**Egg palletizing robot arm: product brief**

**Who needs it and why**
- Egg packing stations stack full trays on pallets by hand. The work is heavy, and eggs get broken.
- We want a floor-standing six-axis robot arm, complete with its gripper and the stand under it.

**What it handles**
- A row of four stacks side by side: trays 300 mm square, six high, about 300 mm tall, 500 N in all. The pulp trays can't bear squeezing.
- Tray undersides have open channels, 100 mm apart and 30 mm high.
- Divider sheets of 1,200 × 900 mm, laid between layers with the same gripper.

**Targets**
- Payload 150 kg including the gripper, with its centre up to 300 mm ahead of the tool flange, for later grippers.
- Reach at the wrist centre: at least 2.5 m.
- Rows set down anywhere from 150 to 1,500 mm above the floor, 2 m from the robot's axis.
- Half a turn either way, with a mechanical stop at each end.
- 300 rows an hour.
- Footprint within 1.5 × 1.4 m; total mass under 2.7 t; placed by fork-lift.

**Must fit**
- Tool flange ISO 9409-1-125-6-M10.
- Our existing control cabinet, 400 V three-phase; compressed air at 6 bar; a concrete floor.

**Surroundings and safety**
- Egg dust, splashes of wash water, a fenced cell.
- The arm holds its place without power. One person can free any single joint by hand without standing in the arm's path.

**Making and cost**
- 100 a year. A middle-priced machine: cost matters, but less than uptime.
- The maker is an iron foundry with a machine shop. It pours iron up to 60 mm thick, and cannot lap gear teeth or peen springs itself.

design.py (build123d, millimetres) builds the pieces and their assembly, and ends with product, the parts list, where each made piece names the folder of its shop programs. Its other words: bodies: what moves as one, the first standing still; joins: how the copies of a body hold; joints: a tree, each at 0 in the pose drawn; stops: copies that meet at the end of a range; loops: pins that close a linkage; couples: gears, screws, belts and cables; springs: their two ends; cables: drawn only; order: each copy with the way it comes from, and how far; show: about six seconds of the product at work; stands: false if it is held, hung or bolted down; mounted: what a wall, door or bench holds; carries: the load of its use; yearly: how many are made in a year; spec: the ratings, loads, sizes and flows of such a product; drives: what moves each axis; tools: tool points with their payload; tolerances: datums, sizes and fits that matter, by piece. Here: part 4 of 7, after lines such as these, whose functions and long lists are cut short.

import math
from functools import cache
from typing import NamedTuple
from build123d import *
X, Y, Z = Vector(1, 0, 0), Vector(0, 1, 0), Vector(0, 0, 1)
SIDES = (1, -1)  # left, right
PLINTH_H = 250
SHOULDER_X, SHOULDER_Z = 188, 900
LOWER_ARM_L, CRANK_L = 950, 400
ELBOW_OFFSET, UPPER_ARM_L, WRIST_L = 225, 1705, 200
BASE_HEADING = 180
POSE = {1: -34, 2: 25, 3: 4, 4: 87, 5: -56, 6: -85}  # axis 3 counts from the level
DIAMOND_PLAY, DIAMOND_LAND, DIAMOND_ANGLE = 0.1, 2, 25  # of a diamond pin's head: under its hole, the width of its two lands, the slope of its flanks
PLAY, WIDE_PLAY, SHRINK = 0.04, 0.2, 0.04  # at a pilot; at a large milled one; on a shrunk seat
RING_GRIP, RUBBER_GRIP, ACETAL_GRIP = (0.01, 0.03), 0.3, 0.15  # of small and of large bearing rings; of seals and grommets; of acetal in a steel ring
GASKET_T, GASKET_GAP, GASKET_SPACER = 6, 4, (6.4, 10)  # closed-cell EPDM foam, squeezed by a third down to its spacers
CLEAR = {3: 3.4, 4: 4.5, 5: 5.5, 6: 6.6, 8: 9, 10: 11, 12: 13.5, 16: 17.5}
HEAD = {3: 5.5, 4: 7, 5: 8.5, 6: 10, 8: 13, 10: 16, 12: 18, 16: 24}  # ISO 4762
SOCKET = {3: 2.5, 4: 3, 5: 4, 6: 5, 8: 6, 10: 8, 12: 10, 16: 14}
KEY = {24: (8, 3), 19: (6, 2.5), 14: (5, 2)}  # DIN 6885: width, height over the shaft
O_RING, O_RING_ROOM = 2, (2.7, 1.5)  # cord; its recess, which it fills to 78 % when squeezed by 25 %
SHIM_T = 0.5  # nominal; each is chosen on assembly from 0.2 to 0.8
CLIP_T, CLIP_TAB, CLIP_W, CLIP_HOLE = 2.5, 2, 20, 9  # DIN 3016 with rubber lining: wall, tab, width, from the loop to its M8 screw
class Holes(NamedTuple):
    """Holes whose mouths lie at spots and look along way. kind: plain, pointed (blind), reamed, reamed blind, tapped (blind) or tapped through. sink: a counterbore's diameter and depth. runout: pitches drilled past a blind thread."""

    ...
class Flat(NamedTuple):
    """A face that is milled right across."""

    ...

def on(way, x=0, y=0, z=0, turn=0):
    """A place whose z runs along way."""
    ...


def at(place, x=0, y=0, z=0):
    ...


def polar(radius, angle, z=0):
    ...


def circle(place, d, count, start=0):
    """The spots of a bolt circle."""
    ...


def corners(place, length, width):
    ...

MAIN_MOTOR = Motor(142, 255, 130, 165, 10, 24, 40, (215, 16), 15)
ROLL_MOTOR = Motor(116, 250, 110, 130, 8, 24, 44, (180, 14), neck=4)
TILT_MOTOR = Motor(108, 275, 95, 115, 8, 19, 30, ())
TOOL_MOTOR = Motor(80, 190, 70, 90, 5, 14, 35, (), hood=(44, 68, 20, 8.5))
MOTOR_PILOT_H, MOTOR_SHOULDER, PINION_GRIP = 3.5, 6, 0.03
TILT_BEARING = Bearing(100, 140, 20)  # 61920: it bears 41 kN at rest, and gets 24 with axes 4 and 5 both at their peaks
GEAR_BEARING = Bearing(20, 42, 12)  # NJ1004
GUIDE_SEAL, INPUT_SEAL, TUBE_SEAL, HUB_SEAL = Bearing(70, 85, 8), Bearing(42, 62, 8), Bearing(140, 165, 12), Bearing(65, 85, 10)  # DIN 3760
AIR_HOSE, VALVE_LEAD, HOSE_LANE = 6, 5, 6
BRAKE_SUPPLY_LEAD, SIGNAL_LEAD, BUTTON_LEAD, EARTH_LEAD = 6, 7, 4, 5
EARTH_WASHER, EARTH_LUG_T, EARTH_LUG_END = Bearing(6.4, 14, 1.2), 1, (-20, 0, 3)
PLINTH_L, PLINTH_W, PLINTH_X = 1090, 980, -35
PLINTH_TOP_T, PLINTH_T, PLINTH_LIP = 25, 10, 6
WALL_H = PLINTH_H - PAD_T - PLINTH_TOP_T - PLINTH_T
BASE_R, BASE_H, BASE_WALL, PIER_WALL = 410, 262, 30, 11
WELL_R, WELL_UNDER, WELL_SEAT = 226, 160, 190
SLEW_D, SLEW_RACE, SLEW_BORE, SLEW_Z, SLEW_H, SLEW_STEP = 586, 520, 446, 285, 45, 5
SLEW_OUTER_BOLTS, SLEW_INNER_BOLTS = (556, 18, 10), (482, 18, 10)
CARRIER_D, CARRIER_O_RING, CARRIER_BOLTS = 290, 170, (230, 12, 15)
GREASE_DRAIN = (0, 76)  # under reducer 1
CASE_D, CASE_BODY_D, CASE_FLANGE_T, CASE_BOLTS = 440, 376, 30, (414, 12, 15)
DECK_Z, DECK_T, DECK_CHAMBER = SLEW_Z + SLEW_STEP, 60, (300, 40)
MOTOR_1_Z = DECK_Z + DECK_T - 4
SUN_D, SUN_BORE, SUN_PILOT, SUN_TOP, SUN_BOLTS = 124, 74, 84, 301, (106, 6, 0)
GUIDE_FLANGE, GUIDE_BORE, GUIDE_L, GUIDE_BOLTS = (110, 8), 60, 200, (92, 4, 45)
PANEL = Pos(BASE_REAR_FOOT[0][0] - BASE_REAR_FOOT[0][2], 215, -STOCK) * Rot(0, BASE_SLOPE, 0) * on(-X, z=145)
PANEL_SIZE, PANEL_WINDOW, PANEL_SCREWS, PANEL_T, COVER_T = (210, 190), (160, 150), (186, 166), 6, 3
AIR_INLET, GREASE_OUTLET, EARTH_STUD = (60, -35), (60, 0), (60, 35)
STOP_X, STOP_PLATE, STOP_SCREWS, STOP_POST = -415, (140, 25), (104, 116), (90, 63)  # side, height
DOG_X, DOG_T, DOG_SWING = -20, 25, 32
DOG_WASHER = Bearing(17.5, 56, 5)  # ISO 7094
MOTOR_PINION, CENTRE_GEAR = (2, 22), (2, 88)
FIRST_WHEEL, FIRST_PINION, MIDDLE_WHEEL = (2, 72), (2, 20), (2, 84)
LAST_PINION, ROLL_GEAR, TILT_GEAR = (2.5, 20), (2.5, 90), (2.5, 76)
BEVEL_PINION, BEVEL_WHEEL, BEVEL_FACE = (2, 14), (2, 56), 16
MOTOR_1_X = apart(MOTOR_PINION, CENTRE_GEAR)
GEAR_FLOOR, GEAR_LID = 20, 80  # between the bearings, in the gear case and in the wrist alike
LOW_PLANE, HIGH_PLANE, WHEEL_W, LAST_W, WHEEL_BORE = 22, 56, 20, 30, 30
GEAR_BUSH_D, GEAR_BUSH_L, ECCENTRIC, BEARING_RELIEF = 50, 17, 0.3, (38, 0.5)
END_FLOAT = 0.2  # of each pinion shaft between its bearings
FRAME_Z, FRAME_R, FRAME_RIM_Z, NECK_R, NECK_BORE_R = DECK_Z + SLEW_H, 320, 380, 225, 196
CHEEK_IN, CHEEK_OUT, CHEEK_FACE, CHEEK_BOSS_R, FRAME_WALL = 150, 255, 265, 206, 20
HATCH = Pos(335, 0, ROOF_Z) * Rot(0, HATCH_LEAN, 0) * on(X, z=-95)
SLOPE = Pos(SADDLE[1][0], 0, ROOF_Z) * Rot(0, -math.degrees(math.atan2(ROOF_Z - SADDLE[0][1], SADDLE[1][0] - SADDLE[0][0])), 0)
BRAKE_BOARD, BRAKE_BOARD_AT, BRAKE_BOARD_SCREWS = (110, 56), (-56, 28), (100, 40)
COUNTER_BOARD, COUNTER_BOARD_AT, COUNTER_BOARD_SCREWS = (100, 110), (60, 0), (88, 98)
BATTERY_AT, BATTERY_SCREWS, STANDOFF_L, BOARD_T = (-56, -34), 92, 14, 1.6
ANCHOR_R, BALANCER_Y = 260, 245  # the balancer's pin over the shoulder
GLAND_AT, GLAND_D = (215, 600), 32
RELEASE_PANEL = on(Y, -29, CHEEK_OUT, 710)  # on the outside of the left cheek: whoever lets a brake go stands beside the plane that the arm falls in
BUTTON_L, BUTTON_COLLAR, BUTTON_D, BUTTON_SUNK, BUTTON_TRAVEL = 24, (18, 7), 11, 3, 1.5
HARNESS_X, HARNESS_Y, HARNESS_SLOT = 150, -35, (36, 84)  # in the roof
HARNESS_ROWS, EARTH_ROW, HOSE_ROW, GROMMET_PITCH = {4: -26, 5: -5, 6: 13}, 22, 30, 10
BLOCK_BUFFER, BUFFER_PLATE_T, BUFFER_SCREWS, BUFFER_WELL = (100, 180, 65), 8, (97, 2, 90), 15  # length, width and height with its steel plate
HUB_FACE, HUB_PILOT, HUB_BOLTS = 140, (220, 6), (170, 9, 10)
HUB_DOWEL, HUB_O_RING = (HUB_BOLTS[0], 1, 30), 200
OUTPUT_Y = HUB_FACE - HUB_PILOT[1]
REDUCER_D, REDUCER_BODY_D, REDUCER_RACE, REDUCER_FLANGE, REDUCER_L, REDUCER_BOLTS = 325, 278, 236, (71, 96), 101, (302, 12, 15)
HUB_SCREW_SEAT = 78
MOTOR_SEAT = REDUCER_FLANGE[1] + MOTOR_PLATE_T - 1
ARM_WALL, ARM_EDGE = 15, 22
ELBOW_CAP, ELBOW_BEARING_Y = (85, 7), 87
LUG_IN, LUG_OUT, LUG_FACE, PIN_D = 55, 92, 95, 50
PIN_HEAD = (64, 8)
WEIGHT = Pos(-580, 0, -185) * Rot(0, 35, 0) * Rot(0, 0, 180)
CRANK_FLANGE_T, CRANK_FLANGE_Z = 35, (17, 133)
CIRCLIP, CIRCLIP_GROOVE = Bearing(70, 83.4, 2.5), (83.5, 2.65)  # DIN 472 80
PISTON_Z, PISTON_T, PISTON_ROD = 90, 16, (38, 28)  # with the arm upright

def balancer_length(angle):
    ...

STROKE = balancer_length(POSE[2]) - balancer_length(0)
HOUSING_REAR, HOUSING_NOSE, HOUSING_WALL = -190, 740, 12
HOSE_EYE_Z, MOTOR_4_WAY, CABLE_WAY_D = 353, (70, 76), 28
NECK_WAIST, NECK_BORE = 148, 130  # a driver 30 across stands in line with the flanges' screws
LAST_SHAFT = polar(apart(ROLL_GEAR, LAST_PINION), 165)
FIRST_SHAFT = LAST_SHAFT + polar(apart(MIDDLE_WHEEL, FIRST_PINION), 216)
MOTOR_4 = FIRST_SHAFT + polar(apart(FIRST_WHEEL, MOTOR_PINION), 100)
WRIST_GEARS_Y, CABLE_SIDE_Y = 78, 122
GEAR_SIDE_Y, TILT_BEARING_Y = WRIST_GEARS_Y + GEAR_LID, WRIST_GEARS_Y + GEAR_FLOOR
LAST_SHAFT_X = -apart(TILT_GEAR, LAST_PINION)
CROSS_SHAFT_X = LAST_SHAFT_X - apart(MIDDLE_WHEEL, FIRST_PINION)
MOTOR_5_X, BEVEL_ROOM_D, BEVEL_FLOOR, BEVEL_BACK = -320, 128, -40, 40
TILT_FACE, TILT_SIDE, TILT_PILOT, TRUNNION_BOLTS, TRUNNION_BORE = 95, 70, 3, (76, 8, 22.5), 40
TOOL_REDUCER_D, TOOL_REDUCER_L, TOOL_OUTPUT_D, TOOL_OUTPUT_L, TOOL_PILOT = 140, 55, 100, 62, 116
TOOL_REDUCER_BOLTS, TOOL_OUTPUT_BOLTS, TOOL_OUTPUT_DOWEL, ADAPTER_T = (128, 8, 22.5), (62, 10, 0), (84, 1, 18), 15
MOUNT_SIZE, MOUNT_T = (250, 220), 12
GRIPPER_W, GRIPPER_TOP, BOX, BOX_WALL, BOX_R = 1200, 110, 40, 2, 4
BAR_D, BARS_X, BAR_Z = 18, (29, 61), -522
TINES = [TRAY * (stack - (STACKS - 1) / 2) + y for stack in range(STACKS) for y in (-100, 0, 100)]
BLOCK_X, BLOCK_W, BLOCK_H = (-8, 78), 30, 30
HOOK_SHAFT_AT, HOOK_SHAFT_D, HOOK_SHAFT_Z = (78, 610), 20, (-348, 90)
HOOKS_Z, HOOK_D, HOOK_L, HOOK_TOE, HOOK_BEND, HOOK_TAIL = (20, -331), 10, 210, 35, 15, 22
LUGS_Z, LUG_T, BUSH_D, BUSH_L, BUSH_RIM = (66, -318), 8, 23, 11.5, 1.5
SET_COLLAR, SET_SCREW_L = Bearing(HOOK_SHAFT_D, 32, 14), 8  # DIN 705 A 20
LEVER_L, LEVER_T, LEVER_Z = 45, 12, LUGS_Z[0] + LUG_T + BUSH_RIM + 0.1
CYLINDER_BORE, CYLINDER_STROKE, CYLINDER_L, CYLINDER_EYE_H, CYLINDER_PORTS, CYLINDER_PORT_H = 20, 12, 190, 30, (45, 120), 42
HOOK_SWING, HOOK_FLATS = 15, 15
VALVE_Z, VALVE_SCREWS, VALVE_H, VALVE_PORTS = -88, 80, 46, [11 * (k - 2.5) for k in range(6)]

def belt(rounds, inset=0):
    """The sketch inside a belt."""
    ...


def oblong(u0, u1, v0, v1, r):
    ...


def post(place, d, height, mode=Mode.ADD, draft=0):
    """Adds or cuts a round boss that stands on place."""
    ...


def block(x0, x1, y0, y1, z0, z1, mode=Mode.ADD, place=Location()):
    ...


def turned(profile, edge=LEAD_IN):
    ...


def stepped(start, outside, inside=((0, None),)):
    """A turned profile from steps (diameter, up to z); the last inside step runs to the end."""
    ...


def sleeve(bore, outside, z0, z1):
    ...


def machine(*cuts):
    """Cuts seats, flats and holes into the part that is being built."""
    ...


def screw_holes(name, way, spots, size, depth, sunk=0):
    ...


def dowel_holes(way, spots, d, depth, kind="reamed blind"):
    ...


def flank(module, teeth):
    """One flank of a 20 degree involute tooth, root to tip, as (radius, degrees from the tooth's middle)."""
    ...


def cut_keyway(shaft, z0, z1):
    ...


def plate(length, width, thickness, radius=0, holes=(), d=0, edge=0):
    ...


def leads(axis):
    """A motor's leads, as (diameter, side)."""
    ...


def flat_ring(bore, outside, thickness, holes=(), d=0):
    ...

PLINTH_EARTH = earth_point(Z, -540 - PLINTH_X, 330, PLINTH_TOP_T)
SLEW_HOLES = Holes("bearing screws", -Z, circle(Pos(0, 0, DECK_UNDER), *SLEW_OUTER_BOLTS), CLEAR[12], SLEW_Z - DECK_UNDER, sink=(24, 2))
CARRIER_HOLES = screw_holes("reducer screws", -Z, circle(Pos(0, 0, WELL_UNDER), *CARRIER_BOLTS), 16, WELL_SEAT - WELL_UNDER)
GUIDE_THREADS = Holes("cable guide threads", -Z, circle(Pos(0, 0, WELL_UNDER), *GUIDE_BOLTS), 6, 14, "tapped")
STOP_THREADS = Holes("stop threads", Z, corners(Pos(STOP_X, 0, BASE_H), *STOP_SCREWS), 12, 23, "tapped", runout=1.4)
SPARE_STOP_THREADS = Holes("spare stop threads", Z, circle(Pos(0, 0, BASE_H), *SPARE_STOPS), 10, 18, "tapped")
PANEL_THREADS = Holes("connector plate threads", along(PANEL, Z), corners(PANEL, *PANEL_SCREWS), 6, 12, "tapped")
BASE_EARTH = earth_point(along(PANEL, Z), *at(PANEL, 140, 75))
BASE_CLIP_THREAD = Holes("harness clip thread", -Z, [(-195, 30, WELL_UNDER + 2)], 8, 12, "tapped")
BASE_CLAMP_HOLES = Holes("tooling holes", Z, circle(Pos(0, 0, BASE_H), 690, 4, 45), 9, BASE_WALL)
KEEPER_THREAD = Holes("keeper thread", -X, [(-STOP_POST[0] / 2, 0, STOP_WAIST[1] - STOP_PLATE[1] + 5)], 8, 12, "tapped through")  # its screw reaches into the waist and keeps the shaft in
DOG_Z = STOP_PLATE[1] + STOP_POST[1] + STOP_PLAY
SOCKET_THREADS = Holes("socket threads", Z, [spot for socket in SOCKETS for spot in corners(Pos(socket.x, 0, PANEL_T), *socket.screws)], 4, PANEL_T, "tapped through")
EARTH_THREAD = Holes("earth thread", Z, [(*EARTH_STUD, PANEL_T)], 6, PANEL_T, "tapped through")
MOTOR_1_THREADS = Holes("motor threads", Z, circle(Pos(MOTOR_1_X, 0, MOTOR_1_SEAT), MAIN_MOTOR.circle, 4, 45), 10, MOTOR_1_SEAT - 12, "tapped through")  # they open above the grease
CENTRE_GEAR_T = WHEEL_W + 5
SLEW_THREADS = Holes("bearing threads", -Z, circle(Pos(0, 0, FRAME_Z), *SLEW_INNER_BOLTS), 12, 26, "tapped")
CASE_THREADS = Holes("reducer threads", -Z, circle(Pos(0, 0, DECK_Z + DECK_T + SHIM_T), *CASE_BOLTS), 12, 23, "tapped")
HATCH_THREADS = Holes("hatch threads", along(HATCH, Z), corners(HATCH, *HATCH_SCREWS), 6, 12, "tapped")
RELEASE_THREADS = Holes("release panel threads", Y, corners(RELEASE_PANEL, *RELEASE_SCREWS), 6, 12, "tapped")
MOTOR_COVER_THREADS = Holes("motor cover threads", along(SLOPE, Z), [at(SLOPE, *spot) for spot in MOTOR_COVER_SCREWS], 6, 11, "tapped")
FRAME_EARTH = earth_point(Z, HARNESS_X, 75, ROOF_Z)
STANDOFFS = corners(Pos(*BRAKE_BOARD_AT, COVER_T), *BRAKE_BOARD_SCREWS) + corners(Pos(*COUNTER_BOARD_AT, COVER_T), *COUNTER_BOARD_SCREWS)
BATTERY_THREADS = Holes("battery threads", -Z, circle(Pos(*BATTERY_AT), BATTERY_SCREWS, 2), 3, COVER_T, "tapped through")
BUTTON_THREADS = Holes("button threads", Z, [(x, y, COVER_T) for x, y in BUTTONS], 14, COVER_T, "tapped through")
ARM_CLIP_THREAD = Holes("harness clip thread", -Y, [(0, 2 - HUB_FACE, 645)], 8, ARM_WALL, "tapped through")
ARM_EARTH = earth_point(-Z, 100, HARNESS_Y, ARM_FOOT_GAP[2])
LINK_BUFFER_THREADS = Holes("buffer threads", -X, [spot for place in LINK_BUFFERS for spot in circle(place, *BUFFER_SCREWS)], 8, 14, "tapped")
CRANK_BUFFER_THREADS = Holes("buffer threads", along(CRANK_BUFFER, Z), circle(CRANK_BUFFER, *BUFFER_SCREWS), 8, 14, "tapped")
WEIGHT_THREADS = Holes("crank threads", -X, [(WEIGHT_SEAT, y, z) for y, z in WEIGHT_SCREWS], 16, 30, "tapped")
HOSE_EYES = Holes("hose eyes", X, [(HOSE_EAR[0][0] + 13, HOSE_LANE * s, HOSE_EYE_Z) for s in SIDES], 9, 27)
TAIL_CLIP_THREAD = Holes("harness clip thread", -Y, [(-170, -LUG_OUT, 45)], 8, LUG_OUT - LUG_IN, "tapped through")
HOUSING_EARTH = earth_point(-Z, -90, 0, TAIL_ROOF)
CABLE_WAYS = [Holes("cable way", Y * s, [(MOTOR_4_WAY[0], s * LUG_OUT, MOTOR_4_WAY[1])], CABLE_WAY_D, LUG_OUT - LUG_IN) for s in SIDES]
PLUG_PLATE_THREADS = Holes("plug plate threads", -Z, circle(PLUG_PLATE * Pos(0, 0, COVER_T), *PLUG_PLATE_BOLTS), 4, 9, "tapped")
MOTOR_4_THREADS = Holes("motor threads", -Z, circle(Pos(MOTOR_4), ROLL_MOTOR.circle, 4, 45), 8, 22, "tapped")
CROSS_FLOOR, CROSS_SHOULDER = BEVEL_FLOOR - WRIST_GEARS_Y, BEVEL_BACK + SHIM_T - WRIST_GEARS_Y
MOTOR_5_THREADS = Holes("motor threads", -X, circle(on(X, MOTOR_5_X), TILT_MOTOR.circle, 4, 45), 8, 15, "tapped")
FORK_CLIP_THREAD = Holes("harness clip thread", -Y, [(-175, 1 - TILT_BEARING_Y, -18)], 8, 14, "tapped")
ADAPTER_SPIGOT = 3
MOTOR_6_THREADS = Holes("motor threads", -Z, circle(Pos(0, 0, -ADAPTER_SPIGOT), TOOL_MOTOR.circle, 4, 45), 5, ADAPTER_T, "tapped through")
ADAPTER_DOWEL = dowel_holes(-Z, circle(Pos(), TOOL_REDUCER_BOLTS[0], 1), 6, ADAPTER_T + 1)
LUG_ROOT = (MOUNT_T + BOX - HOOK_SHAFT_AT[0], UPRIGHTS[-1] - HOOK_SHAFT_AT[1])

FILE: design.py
HOOK_SHAFT_CUTS = [
    *[Flat("flat for the nut", X * s, (s * HOOK_FLATS / 2, 0, z), HOOK_SHAFT_D, 20, (HOOK_SHAFT_D - HOOK_FLATS) / 2) for s in SIDES for z in HOOKS_Z],
    Holes("hook holes", X, [(HOOK_FLATS / 2, 0, z) for z in HOOKS_Z], HOOK_D + 0.2, HOOK_FLATS),
]


@cache
def make_hook_shaft():
    with BuildPart() as part:
        add(turned(stepped(HOOK_SHAFT_Z[0], [(HOOK_SHAFT_D, HOOK_SHAFT_Z[1])]), 0))
        machine(*HOOK_SHAFT_CUTS)
    return part.part


@cache
def make_hook():
    with BuildPart() as part:
        with BuildLine():
            FilletPolyline((-HOOK_TAIL, 0), (HOOK_L, 0), (HOOK_L, -HOOK_TOE), radius=HOOK_BEND)
        with BuildSketch(Plane.YZ.offset(-HOOK_TAIL)):
            Circle(HOOK_D / 2)
        sweep()
    return part.part


PIVOT_THREAD = Holes("pivot thread", Z, [(LEVER_L, 0, LEVER_T)], 6, LEVER_T, "tapped through")


def make_hook_lever():
    with BuildPart() as part:
        extrude(belt([(0, 0, 21), (LEVER_L, 0, 10)]), LEVER_T)
        Hole(HOOK_SHAFT_D / 2 + 0.1)
        machine(PIVOT_THREAD)
    return part.part


def make_cylinder_lug():
    x = LUG_ROOT[0] + 3
    with BuildPart() as part:
        extrude(belt([(x, -20, 3), (LEVER_L, 0, 11), (x, 20, 3)]), LEVER_T)
        machine(PIVOT_THREAD)
    return part.part


# ================================================================ bought parts


def octagon(side, across_corners, z0, z1):
    """A square bar whose corners are cut off."""
    with BuildPart() as part:
        with BuildSketch(Plane.XY.offset(z0)):
            Rectangle(side, side)
            Rectangle(across_corners, across_corners, rotation=45, mode=Mode.INTERSECT)
        extrude(amount=z1 - z0)
    return part.part


def motor_rooms(m):
    """The rotor's room and the brake's, each as (diameter, from, to)."""
    return (0.6 * m.side, 20, 0.6 * m.length), (0.8 * m.side, 0.6 * m.length + 10, m.length - 5)


@cache
def make_stator(m):
    """A servo motor's case. Its flange lies on z = 0 and its plug looks along +y."""
    rotor, brake = motor_rooms(m)
    waist, seam = m.circle - HEAD[m.screw] - 3, 0.9 * m.length
    with BuildPart() as part:
        add(octagon(m.side, m.circle + HEAD[m.screw] + 3, 0, m.flange))
        add(octagon(m.side - 3, waist - 3, m.flange, seam))
        add(octagon(m.side, waist, seam, m.length))
        chamfer(part.faces().sort_by(Axis.Z)[-1].edges(), 4)
        post(on(-Z), m.pilot - PLAY, MOTOR_PILOT_H)
        if m.plug:
            post(on(Y, z=m.plug[0]), 26, m.side / 2 + m.plug[1])
        elif m.hood:
            start, end, width, height = m.hood
            block(-width / 2, width / 2, 0, m.side / 2 + height, start, end)
        else:
            post(Pos(0, 0, m.length), 26, MOTOR_SHOULDER)
        add(turned(stepped(-MOTOR_PILOT_H, [(m.shaft + 6.1, rotor[1]), (rotor[0], rotor[2]), (m.shaft + 0.1, brake[1]), (brake[0], brake[2])]), 0), mode=Mode.SUBTRACT)
        machine(screw_holes("screws", -Z, circle(Pos(), m.circle, 4, 45), m.screw, m.flange))
    return part.part


@cache
def make_rotor(m):
    room, _ = motor_rooms(m)
    width, height = KEY[m.shaft]
    shoulder = MOTOR_SHOULDER + m.neck
    with BuildPart() as part:
        add(turned(stepped(-m.shaft_l, [(m.shaft, -shoulder), (m.shaft + 6, room[1] + 0.2), (room[0] - 2, room[2] - 0.2), (m.shaft, m.length - 9)])))
        block(0, m.shaft / 2 + height, PLAY - width / 2, width / 2 - PLAY, 3 - m.shaft_l, -shoulder - 3)
    return part.part


@cache
def make_brake(m):
    d, z0, z1 = motor_rooms(m)[1]
    return turned(sleeve(m.shaft + 0.4, d, z0, (z0 + z1) / 2))


@cache
def make_resolver(m):
    _, _, z1 = motor_rooms(m)[1]
    return turned(sleeve(m.shaft + 0.4, 52, z1 - 24, z1))


def raceway(b, play):
    rib = [(0.32, 0.2), (0.68, 0.4), (0.68, 0.6), (0.32, 0.8)]
    return [(b.bore + share * (b.outside - b.bore) + play, place * b.width) for share, place in ((0.32, 0), *rib, (0.32, 1))]


@cache
def make_inner_ring(b):
    return turned([(b.bore, b.width), (b.bore, 0), *raceway(b, 0)], 0.5)


@cache
def make_outer_ring(b):
    return turned([(b.outside, b.width), (b.outside, 0), *raceway(b, 0.1)], 0.5)


@cache
def make_gear_bearing_inner_ring():
    """Its one rib lies at z = 0, against the shaft's collar."""
    return turned(stepped(0, [(28, 2), (25.5, GEAR_BEARING.width)], [(GEAR_BEARING.bore, None)]), 0.3)


@cache
def make_gear_bearing_outer_ring():
    return turned(stepped(0, [(GEAR_BEARING.outside, GEAR_BEARING.width)], [(34, 2), (25.55, GEAR_BEARING.width - 2), (34, None)]), 0.3)


def make_bevel_gear_shim():
    """Sets the bevel gear's mounting distance."""
    return turned(sleeve(WHEEL_BORE + 0.1, 42, 0, SHIM_T), 0)


def make_circlip():
    with BuildPart() as part:
        add(turned(sleeve(CIRCLIP.bore, CIRCLIP.outside, 0, CIRCLIP.width), 0))
        block(0, CIRCLIP.outside, -9, 9, 0, CIRCLIP.width, Mode.SUBTRACT)
    return part.part


@cache
def make_shaft_seal(b):
    lip, outside = b.bore + 4, b.outside + RUBBER_GRIP
    return turned([(outside, 0), (outside, b.width), (lip, b.width), (b.bore, 4), (b.bore, 1), (lip, 1), (lip + 3, b.width - 2), (b.outside - 4, b.width - 2), (b.outside - 4, 0)], 0)


def make_o_ring(bore):
    with BuildPart() as part:
        Torus((bore + O_RING) / 2, O_RING / 2)
    return part.part


def make_elbow_cap():
    return turned(stepped(0, [(ELBOW_CAP[0] + RUBBER_GRIP, ELBOW_CAP[1])], [(0, 2), (ELBOW_CAP[0] - 4, None)]), 0)


SLEW_RING_THREADS = Holes("threads", -Z, circle(Pos(0, 0, SLEW_Z), *SLEW_OUTER_BOLTS), 12, 28, "tapped")


def slew_race(play):
    middle = DECK_Z + 20
    return [(SLEW_RACE - 6 + play, middle - 8), (SLEW_RACE + 10 + play, middle), (SLEW_RACE - 6 + play, middle + 8)]


def make_slewing_outer_ring():
    with BuildPart() as part:
        add(turned([(SLEW_D, SLEW_Z + SLEW_H), (SLEW_D, SLEW_Z), (SLEW_RACE - 5.8, SLEW_Z), *slew_race(0.2), (SLEW_RACE - 5.8, SLEW_Z + SLEW_H)]))
        machine(SLEW_RING_THREADS)
    return part.part


def make_slewing_inner_ring():
    with BuildPart() as part:
        add(turned([(SLEW_BORE, FRAME_Z), (SLEW_BORE, DECK_Z), (SLEW_RACE - 6, DECK_Z), *slew_race(0), (SLEW_RACE - 6, FRAME_Z)]))
        machine(screw_holes("screws", -Z, circle(Pos(0, 0, DECK_Z), *SLEW_INNER_BOLTS), 12, SLEW_H, 13))
    return part.part


CARRIER_THREADS = Holes("threads", -Z, circle(Pos(0, 0, WELL_SEAT), *CARRIER_BOLTS), 16, 30, "tapped")
SUN_THREADS = Holes("threads", Z, circle(Pos(0, 0, SUN_TOP), *SUN_BOLTS), 8, 18, "tapped")


def make_slewing_reducer_case():
    with BuildPart() as part:
        add(turned(stepped(WELL_SEAT + 12, [(CASE_BODY_D, DECK_Z - CASE_FLANGE_T), (CASE_D, DECK_Z), (CASE_BODY_D - 2 * PLAY, DECK_Z + 10)], [(320.2, 230), (340.2, 270), (320.2, None)])))
        machine(screw_holes("screws", Z, circle(Pos(0, 0, DECK_Z), *CASE_BOLTS), 12, CASE_FLANGE_T))
    return part.part


def make_slewing_reducer_carrier():
    with BuildPart() as part:
        add(turned(stepped(WELL_SEAT, [(CARRIER_D - 2 * PLAY, WELL_SEAT + 12), (320, 230.1), (340, 269.9), (320, DECK_Z + 10)], [(SUN_BORE + 6, 250), (SUN_D + 10.1, 270), (SUN_D + 0.1, None)])))
        machine(CARRIER_THREADS, Holes("grease way", -Z, [(*GREASE_DRAIN, WELL_SEAT)], 10, DECK_Z + 10 - WELL_SEAT))
    return part.part


def make_slewing_reducer_input():
    with BuildPart() as part:
        add(turned(stepped(250.1, [(SUN_D + 10, 269.9), (SUN_D, SUN_TOP), (SUN_PILOT - PLAY, SUN_TOP + 8)], [(SUN_BORE, None)])))
        machine(SUN_THREADS)
    return part.part


@cache
def make_shoulder_reducer_case():
    body = REDUCER_BODY_D - 2 * PLAY
    with BuildPart() as part:
        add(turned(stepped(17, [(body, REDUCER_FLANGE[0]), (REDUCER_D, REDUCER_FLANGE[1]), (body, REDUCER_L)], [(REDUCER_RACE + 0.2, 40), (REDUCER_RACE + 16.2, 70), (REDUCER_RACE + 0.2, None)])))
        machine(screw_holes("screws", Z, circle(Pos(0, 0, REDUCER_FLANGE[1]), *REDUCER_BOLTS), 12, REDUCER_FLANGE[1] - REDUCER_FLANGE[0]))
    return part.part


@cache
def make_shoulder_reducer_output():
    with BuildPart() as part:
        add(turned(stepped(0, [(HUB_PILOT[0] - 2 * PLAY, 16), (REDUCER_RACE, 40.1), (REDUCER_RACE + 16, 69.9), (REDUCER_RACE, REDUCER_L - 2)], [(0, 30), (INPUT_SEAL.bore + 0.1, None)])))
        machine(screw_holes("screws", Z, circle(Pos(0, 0, REDUCER_L - 2), *HUB_BOLTS), 16, REDUCER_L - 2, REDUCER_L - 2 - HUB_SCREW_SEAT))
        machine(dowel_holes(-Z, circle(Pos(), *HUB_DOWEL), 10, 13))
        add(turned(sleeve(HUB_O_RING, HUB_O_RING + 2 * O_RING_ROOM[0], 0, O_RING_ROOM[1]), 0), mode=Mode.SUBTRACT)
    return part.part

def input_shaft(d, start, seat, m):
    """A reducer's input, keyed for the motor whose flange lies at seat."""
    with BuildPart() as part:
        add(turned(stepped(start, [(d, seat - MOTOR_SHOULDER)], [(0, seat - m.shaft_l - 2), (m.shaft, None)])))
        cut_keyway(m.shaft, seat - m.shaft_l, seat)
    return part.part


def make_shoulder_reducer_input():
    return input_shaft(INPUT_SEAL.bore, 30.1, MOTOR_SEAT, MAIN_MOTOR)


TOOL_OUTPUT_THREADS = Holes("threads", Z, circle(Pos(0, 0, TOOL_OUTPUT_L), *TOOL_OUTPUT_BOLTS), 8, 18, "tapped")


def make_tool_reducer_case():
    with BuildPart() as part:
        add(turned(stepped(-2.5, [(TOOL_PILOT - PLAY, 0), (TOOL_REDUCER_D, TOOL_REDUCER_L)], [(26.1, 4), (TOOL_OUTPUT_D + 10.1, 40), (TOOL_OUTPUT_D + 0.1, None)])))
        machine(Holes("screws", Z, circle(Pos(0, 0, TOOL_REDUCER_L), *TOOL_REDUCER_BOLTS), CLEAR[6], TOOL_REDUCER_L, sink=(10.4, 12)))
        machine(ADAPTER_DOWEL._replace(depth=11))
    return part.part


def make_tool_reducer_output():
    with BuildPart() as part:
        add(turned(stepped(4.1, [(TOOL_OUTPUT_D + 10, 39.9), (TOOL_OUTPUT_D - PLAY, TOOL_OUTPUT_L)], [(26.1, 32), (0, None)])))
        machine(TOOL_OUTPUT_THREADS, dowel_holes(Z, circle(Pos(0, 0, TOOL_OUTPUT_L), *TOOL_OUTPUT_DOWEL), 6, 7))
    return part.part


def make_tool_reducer_input():
    return input_shaft(26, -ADAPTER_T - ADAPTER_SPIGOT - 31.9, 0, TOOL_MOTOR)


def bevel_gear(gear, mate, hub, bore, bore_from):
    """A straight bevel gear with its apex at the origin, its hub (diameter, end) toward +z, and a tooth on +x."""
    module, teeth = gear
    cone = math.atan2(teeth, mate[1])
    reach = module * math.hypot(teeth, mate[1]) / 2
    toe, back_radius = 1 - BEVEL_FACE / reach, reach * math.tan(cone)
    side = flank(module, teeth / math.cos(cone))
    heel = [polar(r, s * (angle - 3 / r)) - X * back_radius for s in SIDES for r, angle in [(side[0][0] - 1, side[0][1]), *side][::s]]
    slant = Rot(0, math.degrees(cone), 0)
    root, under = at(slant, -1.25 * module, 0, reach), at(slant, -3 * module, 0, reach)
    body = [(0, toe * under.Z), (2 * toe * under.X, toe * under.Z), (2 * toe * root.X, toe * root.Z), (2 * root.X, root.Z), (2 * root.X, under.Z + 2), (hub[0], under.Z + 5), hub, (0, hub[1])]
    tooth = loft([slant * Pos(0, 0, reach * share) * Polygon(*[p * share for p in heel], align=None) for share in (toe, 1)], ruled=True)
    with BuildPart() as part:
        add(turned(body, 0))
        add([Rot(0, 0, 360 * k / teeth) * tooth for k in range(teeth)])
        post(Pos(0, 0, bore_from), bore, hub[1], Mode.SUBTRACT)
        if round(bore) in KEY:
            cut_keyway(round(bore), bore_from, hub[1])
    return part.part


def make_bevel_pinion():
    flange = CROSS_SHAFT_X - MOTOR_5_X
    return bevel_gear(BEVEL_PINION, BEVEL_WHEEL, (32, flange - MOTOR_SHOULDER - SHIM_T), TILT_MOTOR.shaft - PINION_GRIP, flange - TILT_MOTOR.shaft_l - 1)


def make_bevel_wheel():
    return bevel_gear(BEVEL_WHEEL, BEVEL_PINION, (54, BEVEL_BACK), WHEEL_BORE, 0)


def hexagon(across, z0, z1, mode=Mode.ADD):
    with BuildSketch(Plane.XY.offset(z0)) as sketch:
        RegularPolygon(across / 2, 6, major_radius=False)
    extrude(sketch.sketch, z1 - z0, mode=mode)


@cache
def make_screw(size, length):
    """ISO 4762."""
    head = HEAD[size]
    with BuildPart() as part:
        add(turned([(0, -length), (size, -length), (size, 0), (head, 0), (head, 0.9 * size), (0.88 * head, size), (0, size)], 0))
        hexagon(SOCKET[size], 0.45 * size, size, Mode.SUBTRACT)
    return part.part


def hex_headed(d, length, across, height, bore=0, collar=None):
    with BuildPart() as part:
        hexagon(across, 0, height)
        if length:
            post(on(-Z), d, length)
        if collar:
            post(Pos(), *collar)
        if bore:
            Hole(bore / 2)
    return part.part


def make_foot_bolt():
    return hex_headed(24, 130, 36, 15)


def make_foot_washer():
    return turned(sleeve(25, 44, 0, 4), 0)


def make_floor_anchor():
    return hex_headed(16, PLINTH_T, 24, 16, collar=(16, 30))


def make_oil_plug():
    return hex_headed(12, 10, 17, 5)


def make_cable_gland():
    return hex_headed(GLAND_D, 10, 36, 8, 24, (33, 22))


def make_air_inlet():
    return hex_headed(14, 20, 17, 6, 6, (12, 15))


def make_drain_fitting():
    return hex_headed(12, 10, 17, 6, 8, (14, 18))


def make_grease_outlet():
    """Its cap comes off while grease is pumped in at the motor deck."""
    with BuildPart() as part:
        add(hex_headed(14, 20, 17, 6, collar=(15, 16)))
        post(on(-Z), 8, 20, Mode.SUBTRACT)
    return part.part


@cache
def make_wrist_coupler():
    """A keyed socket at each end."""
    with BuildPart() as part:
        add(hex_headed(14, 18, 17, 4, collar=(12, 18)))
        for way in (Z, -Z):
            post(on(way, z=10 * way.Z), 9, 8, Mode.SUBTRACT)
        block(3.5, 5, -0.7, 0.7, -17, 17)
    return part.part


def make_hole_plug():
    return turned(stepped(-10, [(BASE_CLAMP_HOLES.d + RUBBER_GRIP, 0), (14, 1.5)]), 0)


def make_gasket_spacer():
    return turned(sleeve(*GASKET_SPACER, 0, GASKET_GAP), 0)


def make_hook_nut():
    return hex_headed(0, 0, 16, 8.4, HOOK_D)


def make_hook_lock_nut():
    return hex_headed(0, 0, 16, 8.4, HOOK_D, (14, 11.4))


def make_earth_nut():
    return hex_headed(0, 0, 10, 5.2, 6, (8.7, 7))


@cache
def make_earth_lug():
    with BuildPart() as part:
        extrude(belt([(0, 0, 6), (-14, 0, 3)]), EARTH_LUG_T)
        post(on(X, *EARTH_LUG_END), 5.6, 9)
        Hole(EARTH_WASHER.bore / 2)
    return part.part


def make_earth_washer():
    return flat_ring(*EARTH_WASHER)


def make_set_screw():
    with BuildPart() as part:
        post(on(-Z), 6, SET_SCREW_L)
        hexagon(3, -3, 0, Mode.SUBTRACT)
    return part.part


def make_dowel(d, length):
    return turned(stepped(0, [(d, length)]))


def make_diamond_pin(hole, length):
    """Its round shank is pressed in. Its lands look along the bolt circle, so that the holes over it may stray toward the axis or away from it."""
    d, head, slope = hole.d - DIAMOND_PLAY, length - hole.depth, math.tan(math.radians(DIAMOND_ANGLE))
    waist = (DIAMOND_LAND + slope * math.sqrt(d**2 - DIAMOND_LAND**2)) / 2
    with BuildPart() as part:
        add(turned(stepped(-hole.depth, [(hole.d + SHRINK / 2, 0), (d, head)])))
        with BuildSketch():
            Circle(hole.d)
            Polygon((waist, 0), (0, waist / slope), (-waist, 0), (0, -waist / slope), align=None, mode=Mode.SUBTRACT)
        extrude(amount=head, mode=Mode.SUBTRACT)
    return part.part


def make_standoff():
    return turned(sleeve(3, 4.2, 0, STANDOFF_L), 0)


def make_button_case():
    """The button lies sunk in its collar, where only a fingertip reaches it."""
    return turned(stepped(-BUTTON_L, [(BUTTON_THREADS.d, 0), BUTTON_COLLAR], [(0, -8), (BUTTON_D + 1.1, -3), (BUTTON_D + 0.1, None)]), 0.3)


def make_button_plunger():
    return turned(stepped(BUTTON_TRAVEL - 8, [(BUTTON_D + 1, -3), (BUTTON_D, BUTTON_COLLAR[1] - BUTTON_SUNK)]), 0.1)


def make_grommet():
    """Slit to each hole, it closes round every lead."""
    with BuildPart() as part:
        add(plate(HARNESS_SLOT[0] + 10, HARNESS_SLOT[1] + 10, 2, 15))
        add(Pos(0, 0, -FRAME_WALL) * plate(HARNESS_SLOT[0] + 0.4, HARNESS_SLOT[1] + 0.4, FRAME_WALL, 10.2))
        holes = [(d, side * GROMMET_PITCH, y) for axis, y in HARNESS_ROWS.items() for d, side in leads(axis)]
        for d, x, y in [*holes, (EARTH_LEAD, 0, EARTH_ROW), (AIR_HOSE, -HOSE_LANE, HOSE_ROW), (VALVE_LEAD, HOSE_LANE, HOSE_ROW)]:
            with Locations((x, y)):
                Hole(d / 2)
    return part.part


def make_trunnion_grommet():
    """Grips motor 6's leads, so that only their loop moves."""
    with BuildPart() as part:
        add(turned(stepped(-14, [(TRUNNION_BORE + RUBBER_GRIP, 0)]), 0))
        for d, side in leads(6):
            with Locations((side * GROMMET_PITCH, 0)):
                Hole(d / 2)
    return part.part


def round_grommet(holes, bore, rim):
    return turned(stepped(-holes.depth, [(holes.d + RUBBER_GRIP, 0), (rim, 2)], [(bore, None)]), 0)


def make_elbow_grommet():
    return round_grommet(CABLE_WAYS[0], CABLE_WAY_D - 4, CABLE_WAY_D + 6)


def make_hose_grommet():
    return round_grommet(HOSE_EYES, 7, 11.5)


def clip_loop(d):
    return Vector(-d / 2 - CLIP_T - CLIP_HOLE, 0, d / 2 + CLIP_T)


def make_cable_clamp(d):
    """A P-clip. Its tab lies on z = 0, and a bundle of diameter d runs along y."""
    loop = on(Y, *clip_loop(d) - Y * CLIP_W / 2)
    with BuildPart() as part:
        post(loop, d + 2 * CLIP_T - 0.2, CLIP_W)
        block(clip_loop(d).X, CLIP_HOLE, -CLIP_W / 2, CLIP_W / 2, 0, CLIP_TAB)
        post(loop, d, CLIP_W, Mode.SUBTRACT)
        Hole(4.2)
    return part.part


def cable_tie(rounds):
    with BuildPart() as part:
        extrude(belt(rounds, -1.5) - belt(rounds), 4, both=True)
    return part.part


def make_neck_tie():
    return cable_tie([(0, 0, NECK_WAIST / 2), *[(NECK_WAIST / 2 + 3.5, v, 4) for v in (-6, 6)]])


def make_rail_tie():
    rail = oblong(-BOX / 2, BOX / 2, -BOX / 2, BOX / 2, BOX_R)
    return cable_tie([*rail[:2], *[(BOX / 2 + 3.5, v, 3.5) for v in (-11, 11)], *rail[2:]])


def make_rail_plug():
    inside = BOX - 2 * BOX_WALL
    with BuildPart() as part:
        add(plate(BOX, BOX, 4, BOX_R))
        add(Pos(0, 0, -14) * plate(inside - 3, inside - 3, 14, 1))
        add([Pos(0, 0, z) * plate(inside + 0.08, inside + 0.08, 1.5, BOX_R - BOX_WALL) for z in (-5, -9, -13)])
    return part.part


def make_buffer(d, height):
    return turned([(0, -12), (10, -12), (10, 0), (d, 0), (d, height - 2), (d - 4, height), (0, height)], 0)


@cache
def make_block_buffer():
    with BuildPart() as part:
        add(plate(*BLOCK_BUFFER, 6))
        chamfer(part.faces().sort_by(Axis.Z)[-1].edges(), 3)
        with Locations(*circle(Pos(0, 0, BLOCK_BUFFER[2]), *BUFFER_SCREWS)):
            CounterBoreHole(CLEAR[8] / 2, BUFFER_WELL / 2, BLOCK_BUFFER[2] - BUFFER_PLATE_T)
    return part.part


def make_socket(socket):
    width, length = socket.cutout
    with BuildPart() as part:
        add(plate(width + 8, length + 28, 4, 4, corners(Pos(), *socket.screws), CLEAR[4]))
        add(plate(width + 6, length + 6, 28, 4))
        add(Pos(0, 0, -22) * plate(width - 2, length - 2, 22, 2))
        add(Pos(0, 0, 12) * plate(width - 1, length - 1, 16, 2), mode=Mode.SUBTRACT)
        for k, (count, d) in enumerate(socket.rows, 1):
            with Locations((0, length * (k / (len(socket.rows) + 1) - 0.5), 17)), GridLocations(30 / count, 0, count, 1):
                Cylinder(d / 2, 10)
    return part.part


def make_dog_washer():
    return flat_ring(*DOG_WASHER)


def make_counter_board():
    """Reads the six resolvers and keeps their turns."""
    with BuildPart() as part:
        add(plate(*COUNTER_BOARD, BOARD_T, 2, corners(Pos(), *COUNTER_BOARD_SCREWS), 3.2))
        for x in (-26, 0, 26):
            block(x - 11, x + 11, 38, 50, BOARD_T, 14)
            block(x - 8, x + 8, -8, 8, BOARD_T, 4)
        block(-44, -34, 10, 22, BOARD_T, 10)
    return part.part


def make_battery():
    with BuildPart() as part:
        add(plate(BATTERY_SCREWS + 12, 36, 2, 4, circle(Pos(), BATTERY_SCREWS, 2), CLEAR[3]))
        add(plate(BATTERY_SCREWS - 14, 36, 36, 6))
    return part.part


def make_hook_bush():
    """Its rim lies between the lug and the lever or a hook's nut, which keeps it in."""
    return turned(stepped(BUSH_RIM - BUSH_L, [(BUSH_D + 0.08, 0), (30, BUSH_RIM)], [(HOOK_SHAFT_D + 0.12, None)]), 0)


SET_COLLAR_THREAD = Holes("thread", X, [(SET_COLLAR.outside / 2, 0, SET_COLLAR.width / 2)], 6, 7, "tapped through")


def make_shaft_collar():
    """Sets the hook shaft's end play."""
    with BuildPart() as part:
        add(turned(sleeve(SET_COLLAR.bore, SET_COLLAR.outside, 0, SET_COLLAR.width)))
        machine(SET_COLLAR_THREAD)
    return part.part


def cylinder_eye(x):
    add(Pos(x, 0, 0.1) * turned(sleeve(8.1, 18, 0, CYLINDER_EYE_H - 0.2)))


def make_cylinder_barrel():
    axis = on(X, z=CYLINDER_EYE_H / 2 + 2)
    with BuildPart() as part:
        add(axis * turned(stepped(6, [(14, 22), (27, 130)], [(0, 50), (CYLINDER_BORE, 115), (8.1, None)])))
        for x in CYLINDER_PORTS:
            post(on(-Z, x, 0, CYLINDER_PORT_H), 9, 13)
        for x in (55, 90):
            block(x, x + 22, -3, 3, -1, 5)  # reed switches
        cylinder_eye(0)
    return part.part


def make_cylinder_rod():
    axis = on(X, z=CYLINDER_EYE_H / 2 + 2)
    with BuildPart() as part:
        add(axis * turned(stepped(50.1, [(CYLINDER_BORE - 0.1, 115 - CYLINDER_STROKE), (8, CYLINDER_L - 6)])))
        cylinder_eye(CYLINDER_L)
    return part.part


def make_shoulder_screw():
    with BuildPart() as part:
        add(turned(stepped(-11, [(6, 0), (8, CYLINDER_EYE_H), (13, CYLINDER_EYE_H + 5.5)]), 0.3))
        hexagon(4, CYLINDER_EYE_H + 2, CYLINDER_EYE_H + 6, Mode.SUBTRACT)
    return part.part


def make_valve():
    """From left to right it has two outlets for one cylinder, the supply, the plug, and two outlets for the other."""
    with BuildPart() as part:
        add(plate(VALVE_SCREWS + 14, 26, 20, 2, circle(Pos(), VALVE_SCREWS, 2), CLEAR[4]))
        add(plate(VALVE_SCREWS - 12, 22, VALVE_H - 8, 2))
        for x in VALVE_PORTS:
            post(Pos(x, 0), 9, VALVE_H)
    return part.part


# ================================================================ where each link stands

BASE = Pos(0, 0, PLINTH_H) * Rot(0, 0, BASE_HEADING)
PLINTH = BASE * Pos(PLINTH_X, 0, -PLINTH_H)
FRAME = BASE * Rot(0, 0, POSE[1])
SHOULDER = FRAME * Pos(SHOULDER_X, 0, SHOULDER_Z)
LOWER, CRANK = SHOULDER * Rot(0, POSE[2], 0), SHOULDER * Rot(0, POSE[3], 0)
ELBOW = LOWER * Pos(0, 0, LOWER_ARM_L)
UPPER = ELBOW * Rot(0, POSE[3] - POSE[2], 0)
ROD = CRANK * Pos(-CRANK_L, 0, 0) * Rot(0, POSE[2] - POSE[3], 0)
BARREL = UPPER * on(X, z=ELBOW_OFFSET)
TUBE = BARREL * Rot(0, 0, POSE[4])
WRIST = UPPER * Pos(UPPER_ARM_L, 0, ELBOW_OFFSET) * Rot(POSE[4], 0, 0)
TILT = WRIST * Rot(0, POSE[5], 0)
TOOL = TILT * Pos(WRIST_L, 0, 0) * Rot(POSE[6], 0, 0)
FLANGE = TOOL * on(X)

DRIVEN = {1: CRANK, -1: LOWER}  # the left motor turns the crank, the right one the lower arm
REDUCER = {s: SHOULDER * on(Y * s, y=s * OUTPUT_Y) for s in SIDES}
OUTPUT = {s: DRIVEN[s] * on(Y * s, y=s * OUTPUT_Y) for s in SIDES}
MOTOR_PLATE = {s: REDUCER[s] * Pos(0, 0, REDUCER_FLANGE[1]) for s in SIDES}
ANCHOR = {s: SHOULDER * on(Y * s, z=ANCHOR_R) for s in SIDES}
ELBOW_END = {s: ELBOW * on(Y * s) for s in SIDES}
EYE_PINS = [*ELBOW_END.values(), *ANCHOR.values()]
ROD_PINS = [link * on(Y, -CRANK_L) for link in (CRANK, UPPER)]
BALANCER_LEAN = math.degrees(math.asin(ANCHOR_R * math.sin(math.radians(POSE[2])) / balancer_length(POSE[2])))
BALANCER = {s: ELBOW * Pos(0, s * BALANCER_Y, 0) * Rot(0, 180 + BALANCER_LEAN, 0) for s in SIDES}
PISTON_AT = {s: BALANCER[s] * Pos(0, 0, PISTON_Z + STROKE) for s in SIDES}
LOWER_EYE = {s: BALANCER[s] * Pos(0, 0, balancer_length(POSE[2])) * Rot(0, 180, 0) for s in SIDES}
PANEL_AT, HATCH_AT, MOTOR_COVER_AT, RELEASE_AT = (seat * Pos(0, 0, GASKET_GAP) for seat in (BASE * PANEL, FRAME * HATCH, FRAME * SLOPE, FRAME * RELEASE_PANEL))
UNDER_COVER = Pos(0, 0, -(GASKET_T + GASKET_GAP) / 2)
STOP = BASE * Pos(STOP_X, 0, BASE_H)
STOP_SHAFT_AT = STOP * Pos(DOG_X, 0)
STOP_POST_AT, DOG = STOP_SHAFT_AT * Pos(0, 0, STOP_PLATE[1]), STOP_SHAFT_AT * Pos(0, 0, DOG_Z)
BOARD_Z = COVER_T - STANDOFF_L
BRAKE_BOARD_PLACE, COUNTER_BOARD_PLACE = (HATCH_AT * Pos(*BRAKE_BOARD_AT, BOARD_Z - BOARD_T), HATCH_AT * on(-Z, *COUNTER_BOARD_AT, BOARD_Z))
RELEASE_BUTTONS = [RELEASE_AT * Pos(spot) for spot in BUTTON_THREADS.spots]
BATTERY = HATCH_AT * on(-Z, *BATTERY_AT)
GEARS_4 = UPPER * on(-X, HOUSING_REAR, 0, ELBOW_OFFSET)
GEARS_5, TILT_GEAR_AT = (link * on(Y, y=WRIST_GEARS_Y) for link in (WRIST, TILT))
TOOL_REDUCER = TILT * on(X, TILT_FACE + ADAPTER_T)


def meshed(turn, wheel, pinion, way):
    """How far a pinion is turned to mesh with a wheel that is turned by turn; way leads from the wheel to it."""
    bearing = math.degrees(math.atan2(way.Y, way.X))
    return bearing + 180 + (180 + (bearing - turn) * wheel[1]) / pinion[1]


SHAFTS = [
    GEARS_4 * Pos(FIRST_SHAFT) * Rot(0, 0, meshed(0, MIDDLE_WHEEL, FIRST_PINION, FIRST_SHAFT - LAST_SHAFT)),
    GEARS_4 * Pos(LAST_SHAFT) * Rot(0, 0, meshed(-POSE[4], ROLL_GEAR, LAST_PINION, LAST_SHAFT)),
    GEARS_5 * Pos(LAST_SHAFT_X, 0) * Rot(0, 0, meshed(POSE[5], TILT_GEAR, LAST_PINION, -X)),
    GEARS_5 * Pos(CROSS_SHAFT_X, 0) * Rot(0, 0, meshed(0, MIDDLE_WHEEL, FIRST_PINION, -X)),
]
SHAFT_FLOORS = (GEAR_FLOOR,) * 3 + (CROSS_FLOOR,)
BUSH_LINES = [gears * Pos(shaft + Y * ECCENTRIC) for gears, shaft in ((GEARS_4, FIRST_SHAFT), (GEARS_4, LAST_SHAFT), (GEARS_5, X * LAST_SHAFT_X), (GEARS_5, X * CROSS_SHAFT_X))]
GEAR_BUSHES = [line * Pos(0, 0, floor) * Rot(0, 180, 0) for line, floor in zip(BUSH_LINES, SHAFT_FLOORS)]
CARTRIDGES = [line * Pos(0, 0, GEAR_LID) for line in BUSH_LINES]
GEAR_OUTER_RINGS, GEAR_INNER_RINGS = ([shaft * place for shaft, floor in zip(SHAFTS, SHAFT_FLOORS) for place in (on(-Z, z=floor + lift), on(Z, z=GEAR_LID))] for lift in (0, END_FLOAT))
TRUNNION_AT = TILT * on(-Y, y=-WRIST_GEARS_Y)
TRUNNION_GRIP = TRUNNION_AT * on(Z, z=8, turn=-90)
TILT_BEARINGS = [WRIST * on(Y * s, y=s * (TILT_BEARING_Y - TILT_BEARING.width)) for s in SIDES]
MOTOR = {
    1: FRAME * on(Z, MOTOR_1_X, 0, MOTOR_1_Z),
    2: REDUCER[-1] * on(Z, z=MOTOR_SEAT, turn=180),
    3: REDUCER[1] * on(Z, z=MOTOR_SEAT),
    4: GEARS_4 * on(-Z, *MOTOR_4, turn=180),
    5: WRIST * on(-X, MOTOR_5_X),
    6: TILT * on(-X, TILT_FACE - ADAPTER_SPIGOT, turn=90),
}
ROTOR = {
    **MOTOR,
    1: MOTOR[1] * Rot(0, 0, meshed(0, CENTRE_GEAR, MOTOR_PINION, X)),
    4: GEARS_4 * on(-Z, *MOTOR_4, turn=-meshed(0, FIRST_WHEEL, MOTOR_PINION, MOTOR_4 - FIRST_SHAFT)),
    5: WRIST * on(-X, MOTOR_5_X, turn=180 / BEVEL_PINION[1]),
}
MOTOR_KIND = {1: MAIN_MOTOR, 2: MAIN_MOTOR, 3: MAIN_MOTOR, 4: ROLL_MOTOR, 5: TILT_MOTOR, 6: TOOL_MOTOR}
HOOK_SHAFT = {s: TOOL * Pos(HOOK_SHAFT_AT[0], s * HOOK_SHAFT_AT[1], 0) for s in SIDES}
HOOKS = [HOOK_SHAFT[s] * on(Z * s, z=z) for s in SIDES for z in HOOKS_Z]
LUGS = [HOOK_SHAFT[s] * on(Z * s, z=z + LUG_T * (s < 0)) for s in SIDES for z in LUGS_Z]
LEVER = {s: HOOK_SHAFT[s] * Pos(0, 0, LEVER_Z) for s in SIDES}
CYLINDER_LUG = {s: LEVER[s] * Pos(0, -s * CYLINDER_L, 0) for s in SIDES}
CYLINDER = {s: CYLINDER_LUG[s] * on(Z, LEVER_L, 0, LEVER_T, turn=90 * s) for s in SIDES}
BLOCKS = [TOOL * Pos(0, y, BAR_Z) for y in TINES]
COLLARS = [LEVER[s] * on(-Z, z=-BUSH_L - 0.2) for s in SIDES]
SET_SCREWS = [place * on(X, BLOCK_X[1]) for place in BLOCKS] + [place * on(X, HOOK_SHAFT_D / 2 + SET_SCREW_L, 0, SET_COLLAR.width / 2) for place in COLLARS]
SIDE_NAME = {1: "left", -1: "right"}


def over(link, holes, height=0):
    """The places that stand height above the mouths of holes."""
    return [link * on(holes.way, *spot) * Pos(0, 0, height) for spot in holes.spots]


# The harness's clamps, as (place, the lining's bore). Each is a millimetre or so under its packed bundle, so that the lining squeezes it
CLAMPS = {
    "Base": (over(BASE, BASE_CLIP_THREAD)[0] * Rot(0, 0, 90), 30),
    "Arm": (over(LOWER, ARM_CLIP_THREAD, -ARM_WALL)[0] * Rot(0, 180, 0), 22),
    "Tail": (over(UPPER, TAIL_CLIP_THREAD, LUG_IN - LUG_OUT)[0] * Rot(180, 0, 0) * Rot(0, 0, -90), 16),
    "Wrist": (over(WRIST, FORK_CLIP_THREAD)[0] * Rot(0, 0, -90), 11),
}
GASKET_SPACERS = {"Connector": over(BASE, PANEL_THREADS), "Hatch": over(FRAME, HATCH_THREADS), "Cover": over(FRAME, MOTOR_COVER_THREADS), "Release": over(FRAME, RELEASE_THREADS)}
IN_RECESS = Pos(0, 0, -O_RING_ROOM[1] / 2)
# The protective bond's points, each a toothed washer under one lug or two: (body, place, the turn of each lug)
EARTH = {
    "stud": ("base", over(PANEL_AT, EARTH_THREAD)[0], [180]),
    "stud inside": ("base", PANEL_AT * on(-Z, *EARTH_STUD), [0, 60]),
    "base": ("base", over(BASE, BASE_EARTH)[0], [90, -90]),
    "plinth": ("base", over(PLINTH * Pos(0, 0, PLINTH_T + WALL_H), PLINTH_EARTH)[0], [190]),
    "frame": ("frame", over(FRAME, FRAME_EARTH)[0], [90, 150]),
    "lower arm": ("lower arm", over(LOWER, ARM_EARTH)[0], [30, -30]),
    "upper arm": ("upper arm", over(UPPER, HOUSING_EARTH)[0], [180]),
}
EARTH_LUGS = {(name, k): place * on(Z, z=EARTH_WASHER.width + k * EARTH_LUG_T, turn=turn) for name, (_, place, turns) in EARTH.items() for k, turn in enumerate(turns)}
EARTH_TOP = {name: place * Pos(0, 0, EARTH_WASHER.width + len(turns) * EARTH_LUG_T) for name, (_, place, turns) in EARTH.items()}
RAIL = TOOL * Pos(MOUNT_T + BOX / 2, 0, GRIPPER_TOP - BOX / 2)
VALVE = FLANGE * Pos(0, VALVE_Z, MOUNT_T)

# Cap screws, grade 12.9, all but the earth screws set in locking compound, which also seals through threads. What they hold: (body, size, length, places)
SCREWS = {
    "slewing outer ring": ("base", 12, 70, over(BASE, SLEW_RING_THREADS, SLEW_HOLES.depth - SLEW_HOLES.sink[1])),
    "slewing inner ring": ("frame", 12, 55, over(FRAME, SLEW_THREADS, SLEW_H - 13)),
    "reducer 1 carrier": ("base", 16, 55, over(BASE, CARRIER_THREADS, CARRIER_HOLES.depth)),
    "reducer 1 case": ("frame", 12, 110, over(FRAME, CASE_THREADS, SHIM_T + DECK_T + CASE_FLANGE_T)),
    "centre gear": ("centre gear", 8, 30, over(FRAME, SUN_THREADS, CENTRE_GEAR_T - 9)),
    "cable guide": ("base", 6, 20, over(BASE, GUIDE_THREADS, GUIDE_FLANGE[1] + COVER_T)),
    "stop": ("base", 12, 45, over(BASE, STOP_THREADS, STOP_PLATE[1])),
    "spare stops": ("base", 10, 12, over(BASE, SPARE_STOP_THREADS)),
    "stop shaft": ("base", 8, 20, over(STOP_POST_AT, KEEPER_THREAD)),
    "stop dog": ("stop dog", 16, 25, [DOG * Pos(0, 0, DOG_T + DOG_WASHER.width)]),
    "connector plate": ("base", 6, 20, over(BASE, PANEL_THREADS, GASKET_GAP + PANEL_T)),
    "stud earth": ("base", 6, 20, [EARTH_TOP["stud"]]),
    **{f"{name} earth": (body, 6, 12, [EARTH_TOP[name]]) for name, (body, _, _) in EARTH.items() if "stud" not in name},
    "sockets": ("base", 4, 10, over(PANEL_AT, SOCKET_THREADS, 4)),
    "hatch": ("frame", 6, 16, over(FRAME, HATCH_THREADS, GASKET_GAP + COVER_T)),
    "release panel": ("frame", 6, 16, over(FRAME, RELEASE_THREADS, GASKET_GAP + COVER_T)),
    "motor cover": ("frame", 6, 16, over(FRAME, MOTOR_COVER_THREADS, GASKET_GAP + COVER_T)),
    "base clamp": ("base", 8, 12, [CLAMPS["Base"][0] * Pos(0, 0, CLIP_TAB)]),
    "arm clamp": ("lower arm", 8, 12, [CLAMPS["Arm"][0] * Pos(0, 0, CLIP_TAB)]),
    "tail clamp": ("upper arm", 8, 12, [CLAMPS["Tail"][0] * Pos(0, 0, CLIP_TAB)]),
    "wrist clamp": ("wrist", 8, 12, [CLAMPS["Wrist"][0] * Pos(0, 0, CLIP_TAB)]),
    "plug plate": ("wrist", 4, 10, over(TUBE, PLUG_PLATE_THREADS, COVER_T)),
    "boards": ("frame", 3, 8, [HATCH_AT * on(-Z, p.X, p.Y, BOARD_Z - BOARD_T) for p in STANDOFFS]),
    "battery": ("frame", 3, 5, over(HATCH_AT, BATTERY_THREADS, 2)),
    "motor 1": ("frame", 10, 30, over(FRAME * Pos(0, 0, DECK_Z), MOTOR_1_THREADS, MAIN_MOTOR.flange)),
    "motor 4": ("upper arm", 8, 25, over(GEARS_4, MOTOR_4_THREADS, ROLL_MOTOR.flange)),
    "motor 5": ("wrist", 8, 25, over(WRIST, MOTOR_5_THREADS, TILT_MOTOR.flange)),

    "motor 6": ("tilt", 5, 25, over(TILT * on(X, TILT_FACE), MOTOR_6_THREADS, TOOL_MOTOR.flange)),
    "counterweight": ("crank", 16, 60, over(CRANK * WEIGHT, WEIGHT_THREADS, CRANK_FLANGE_T)),
    "crank buffer": ("crank", 8, 20, over(CRANK, CRANK_BUFFER_THREADS, BUFFER_PLATE_T)),
    "link buffers": ("lower arm", 8, 20, over(LOWER, LINK_BUFFER_THREADS, BUFFER_PLATE_T)),
    "lower rod pin": ("crank", 16, 55, [ROD_PINS[0] * Pos(0, 0, LUG_FACE + PIN_HEAD[1])]),
    "upper rod pin": ("upper arm", 16, 55, [ROD_PINS[1] * Pos(0, 0, LUG_FACE + PIN_HEAD[1])]),
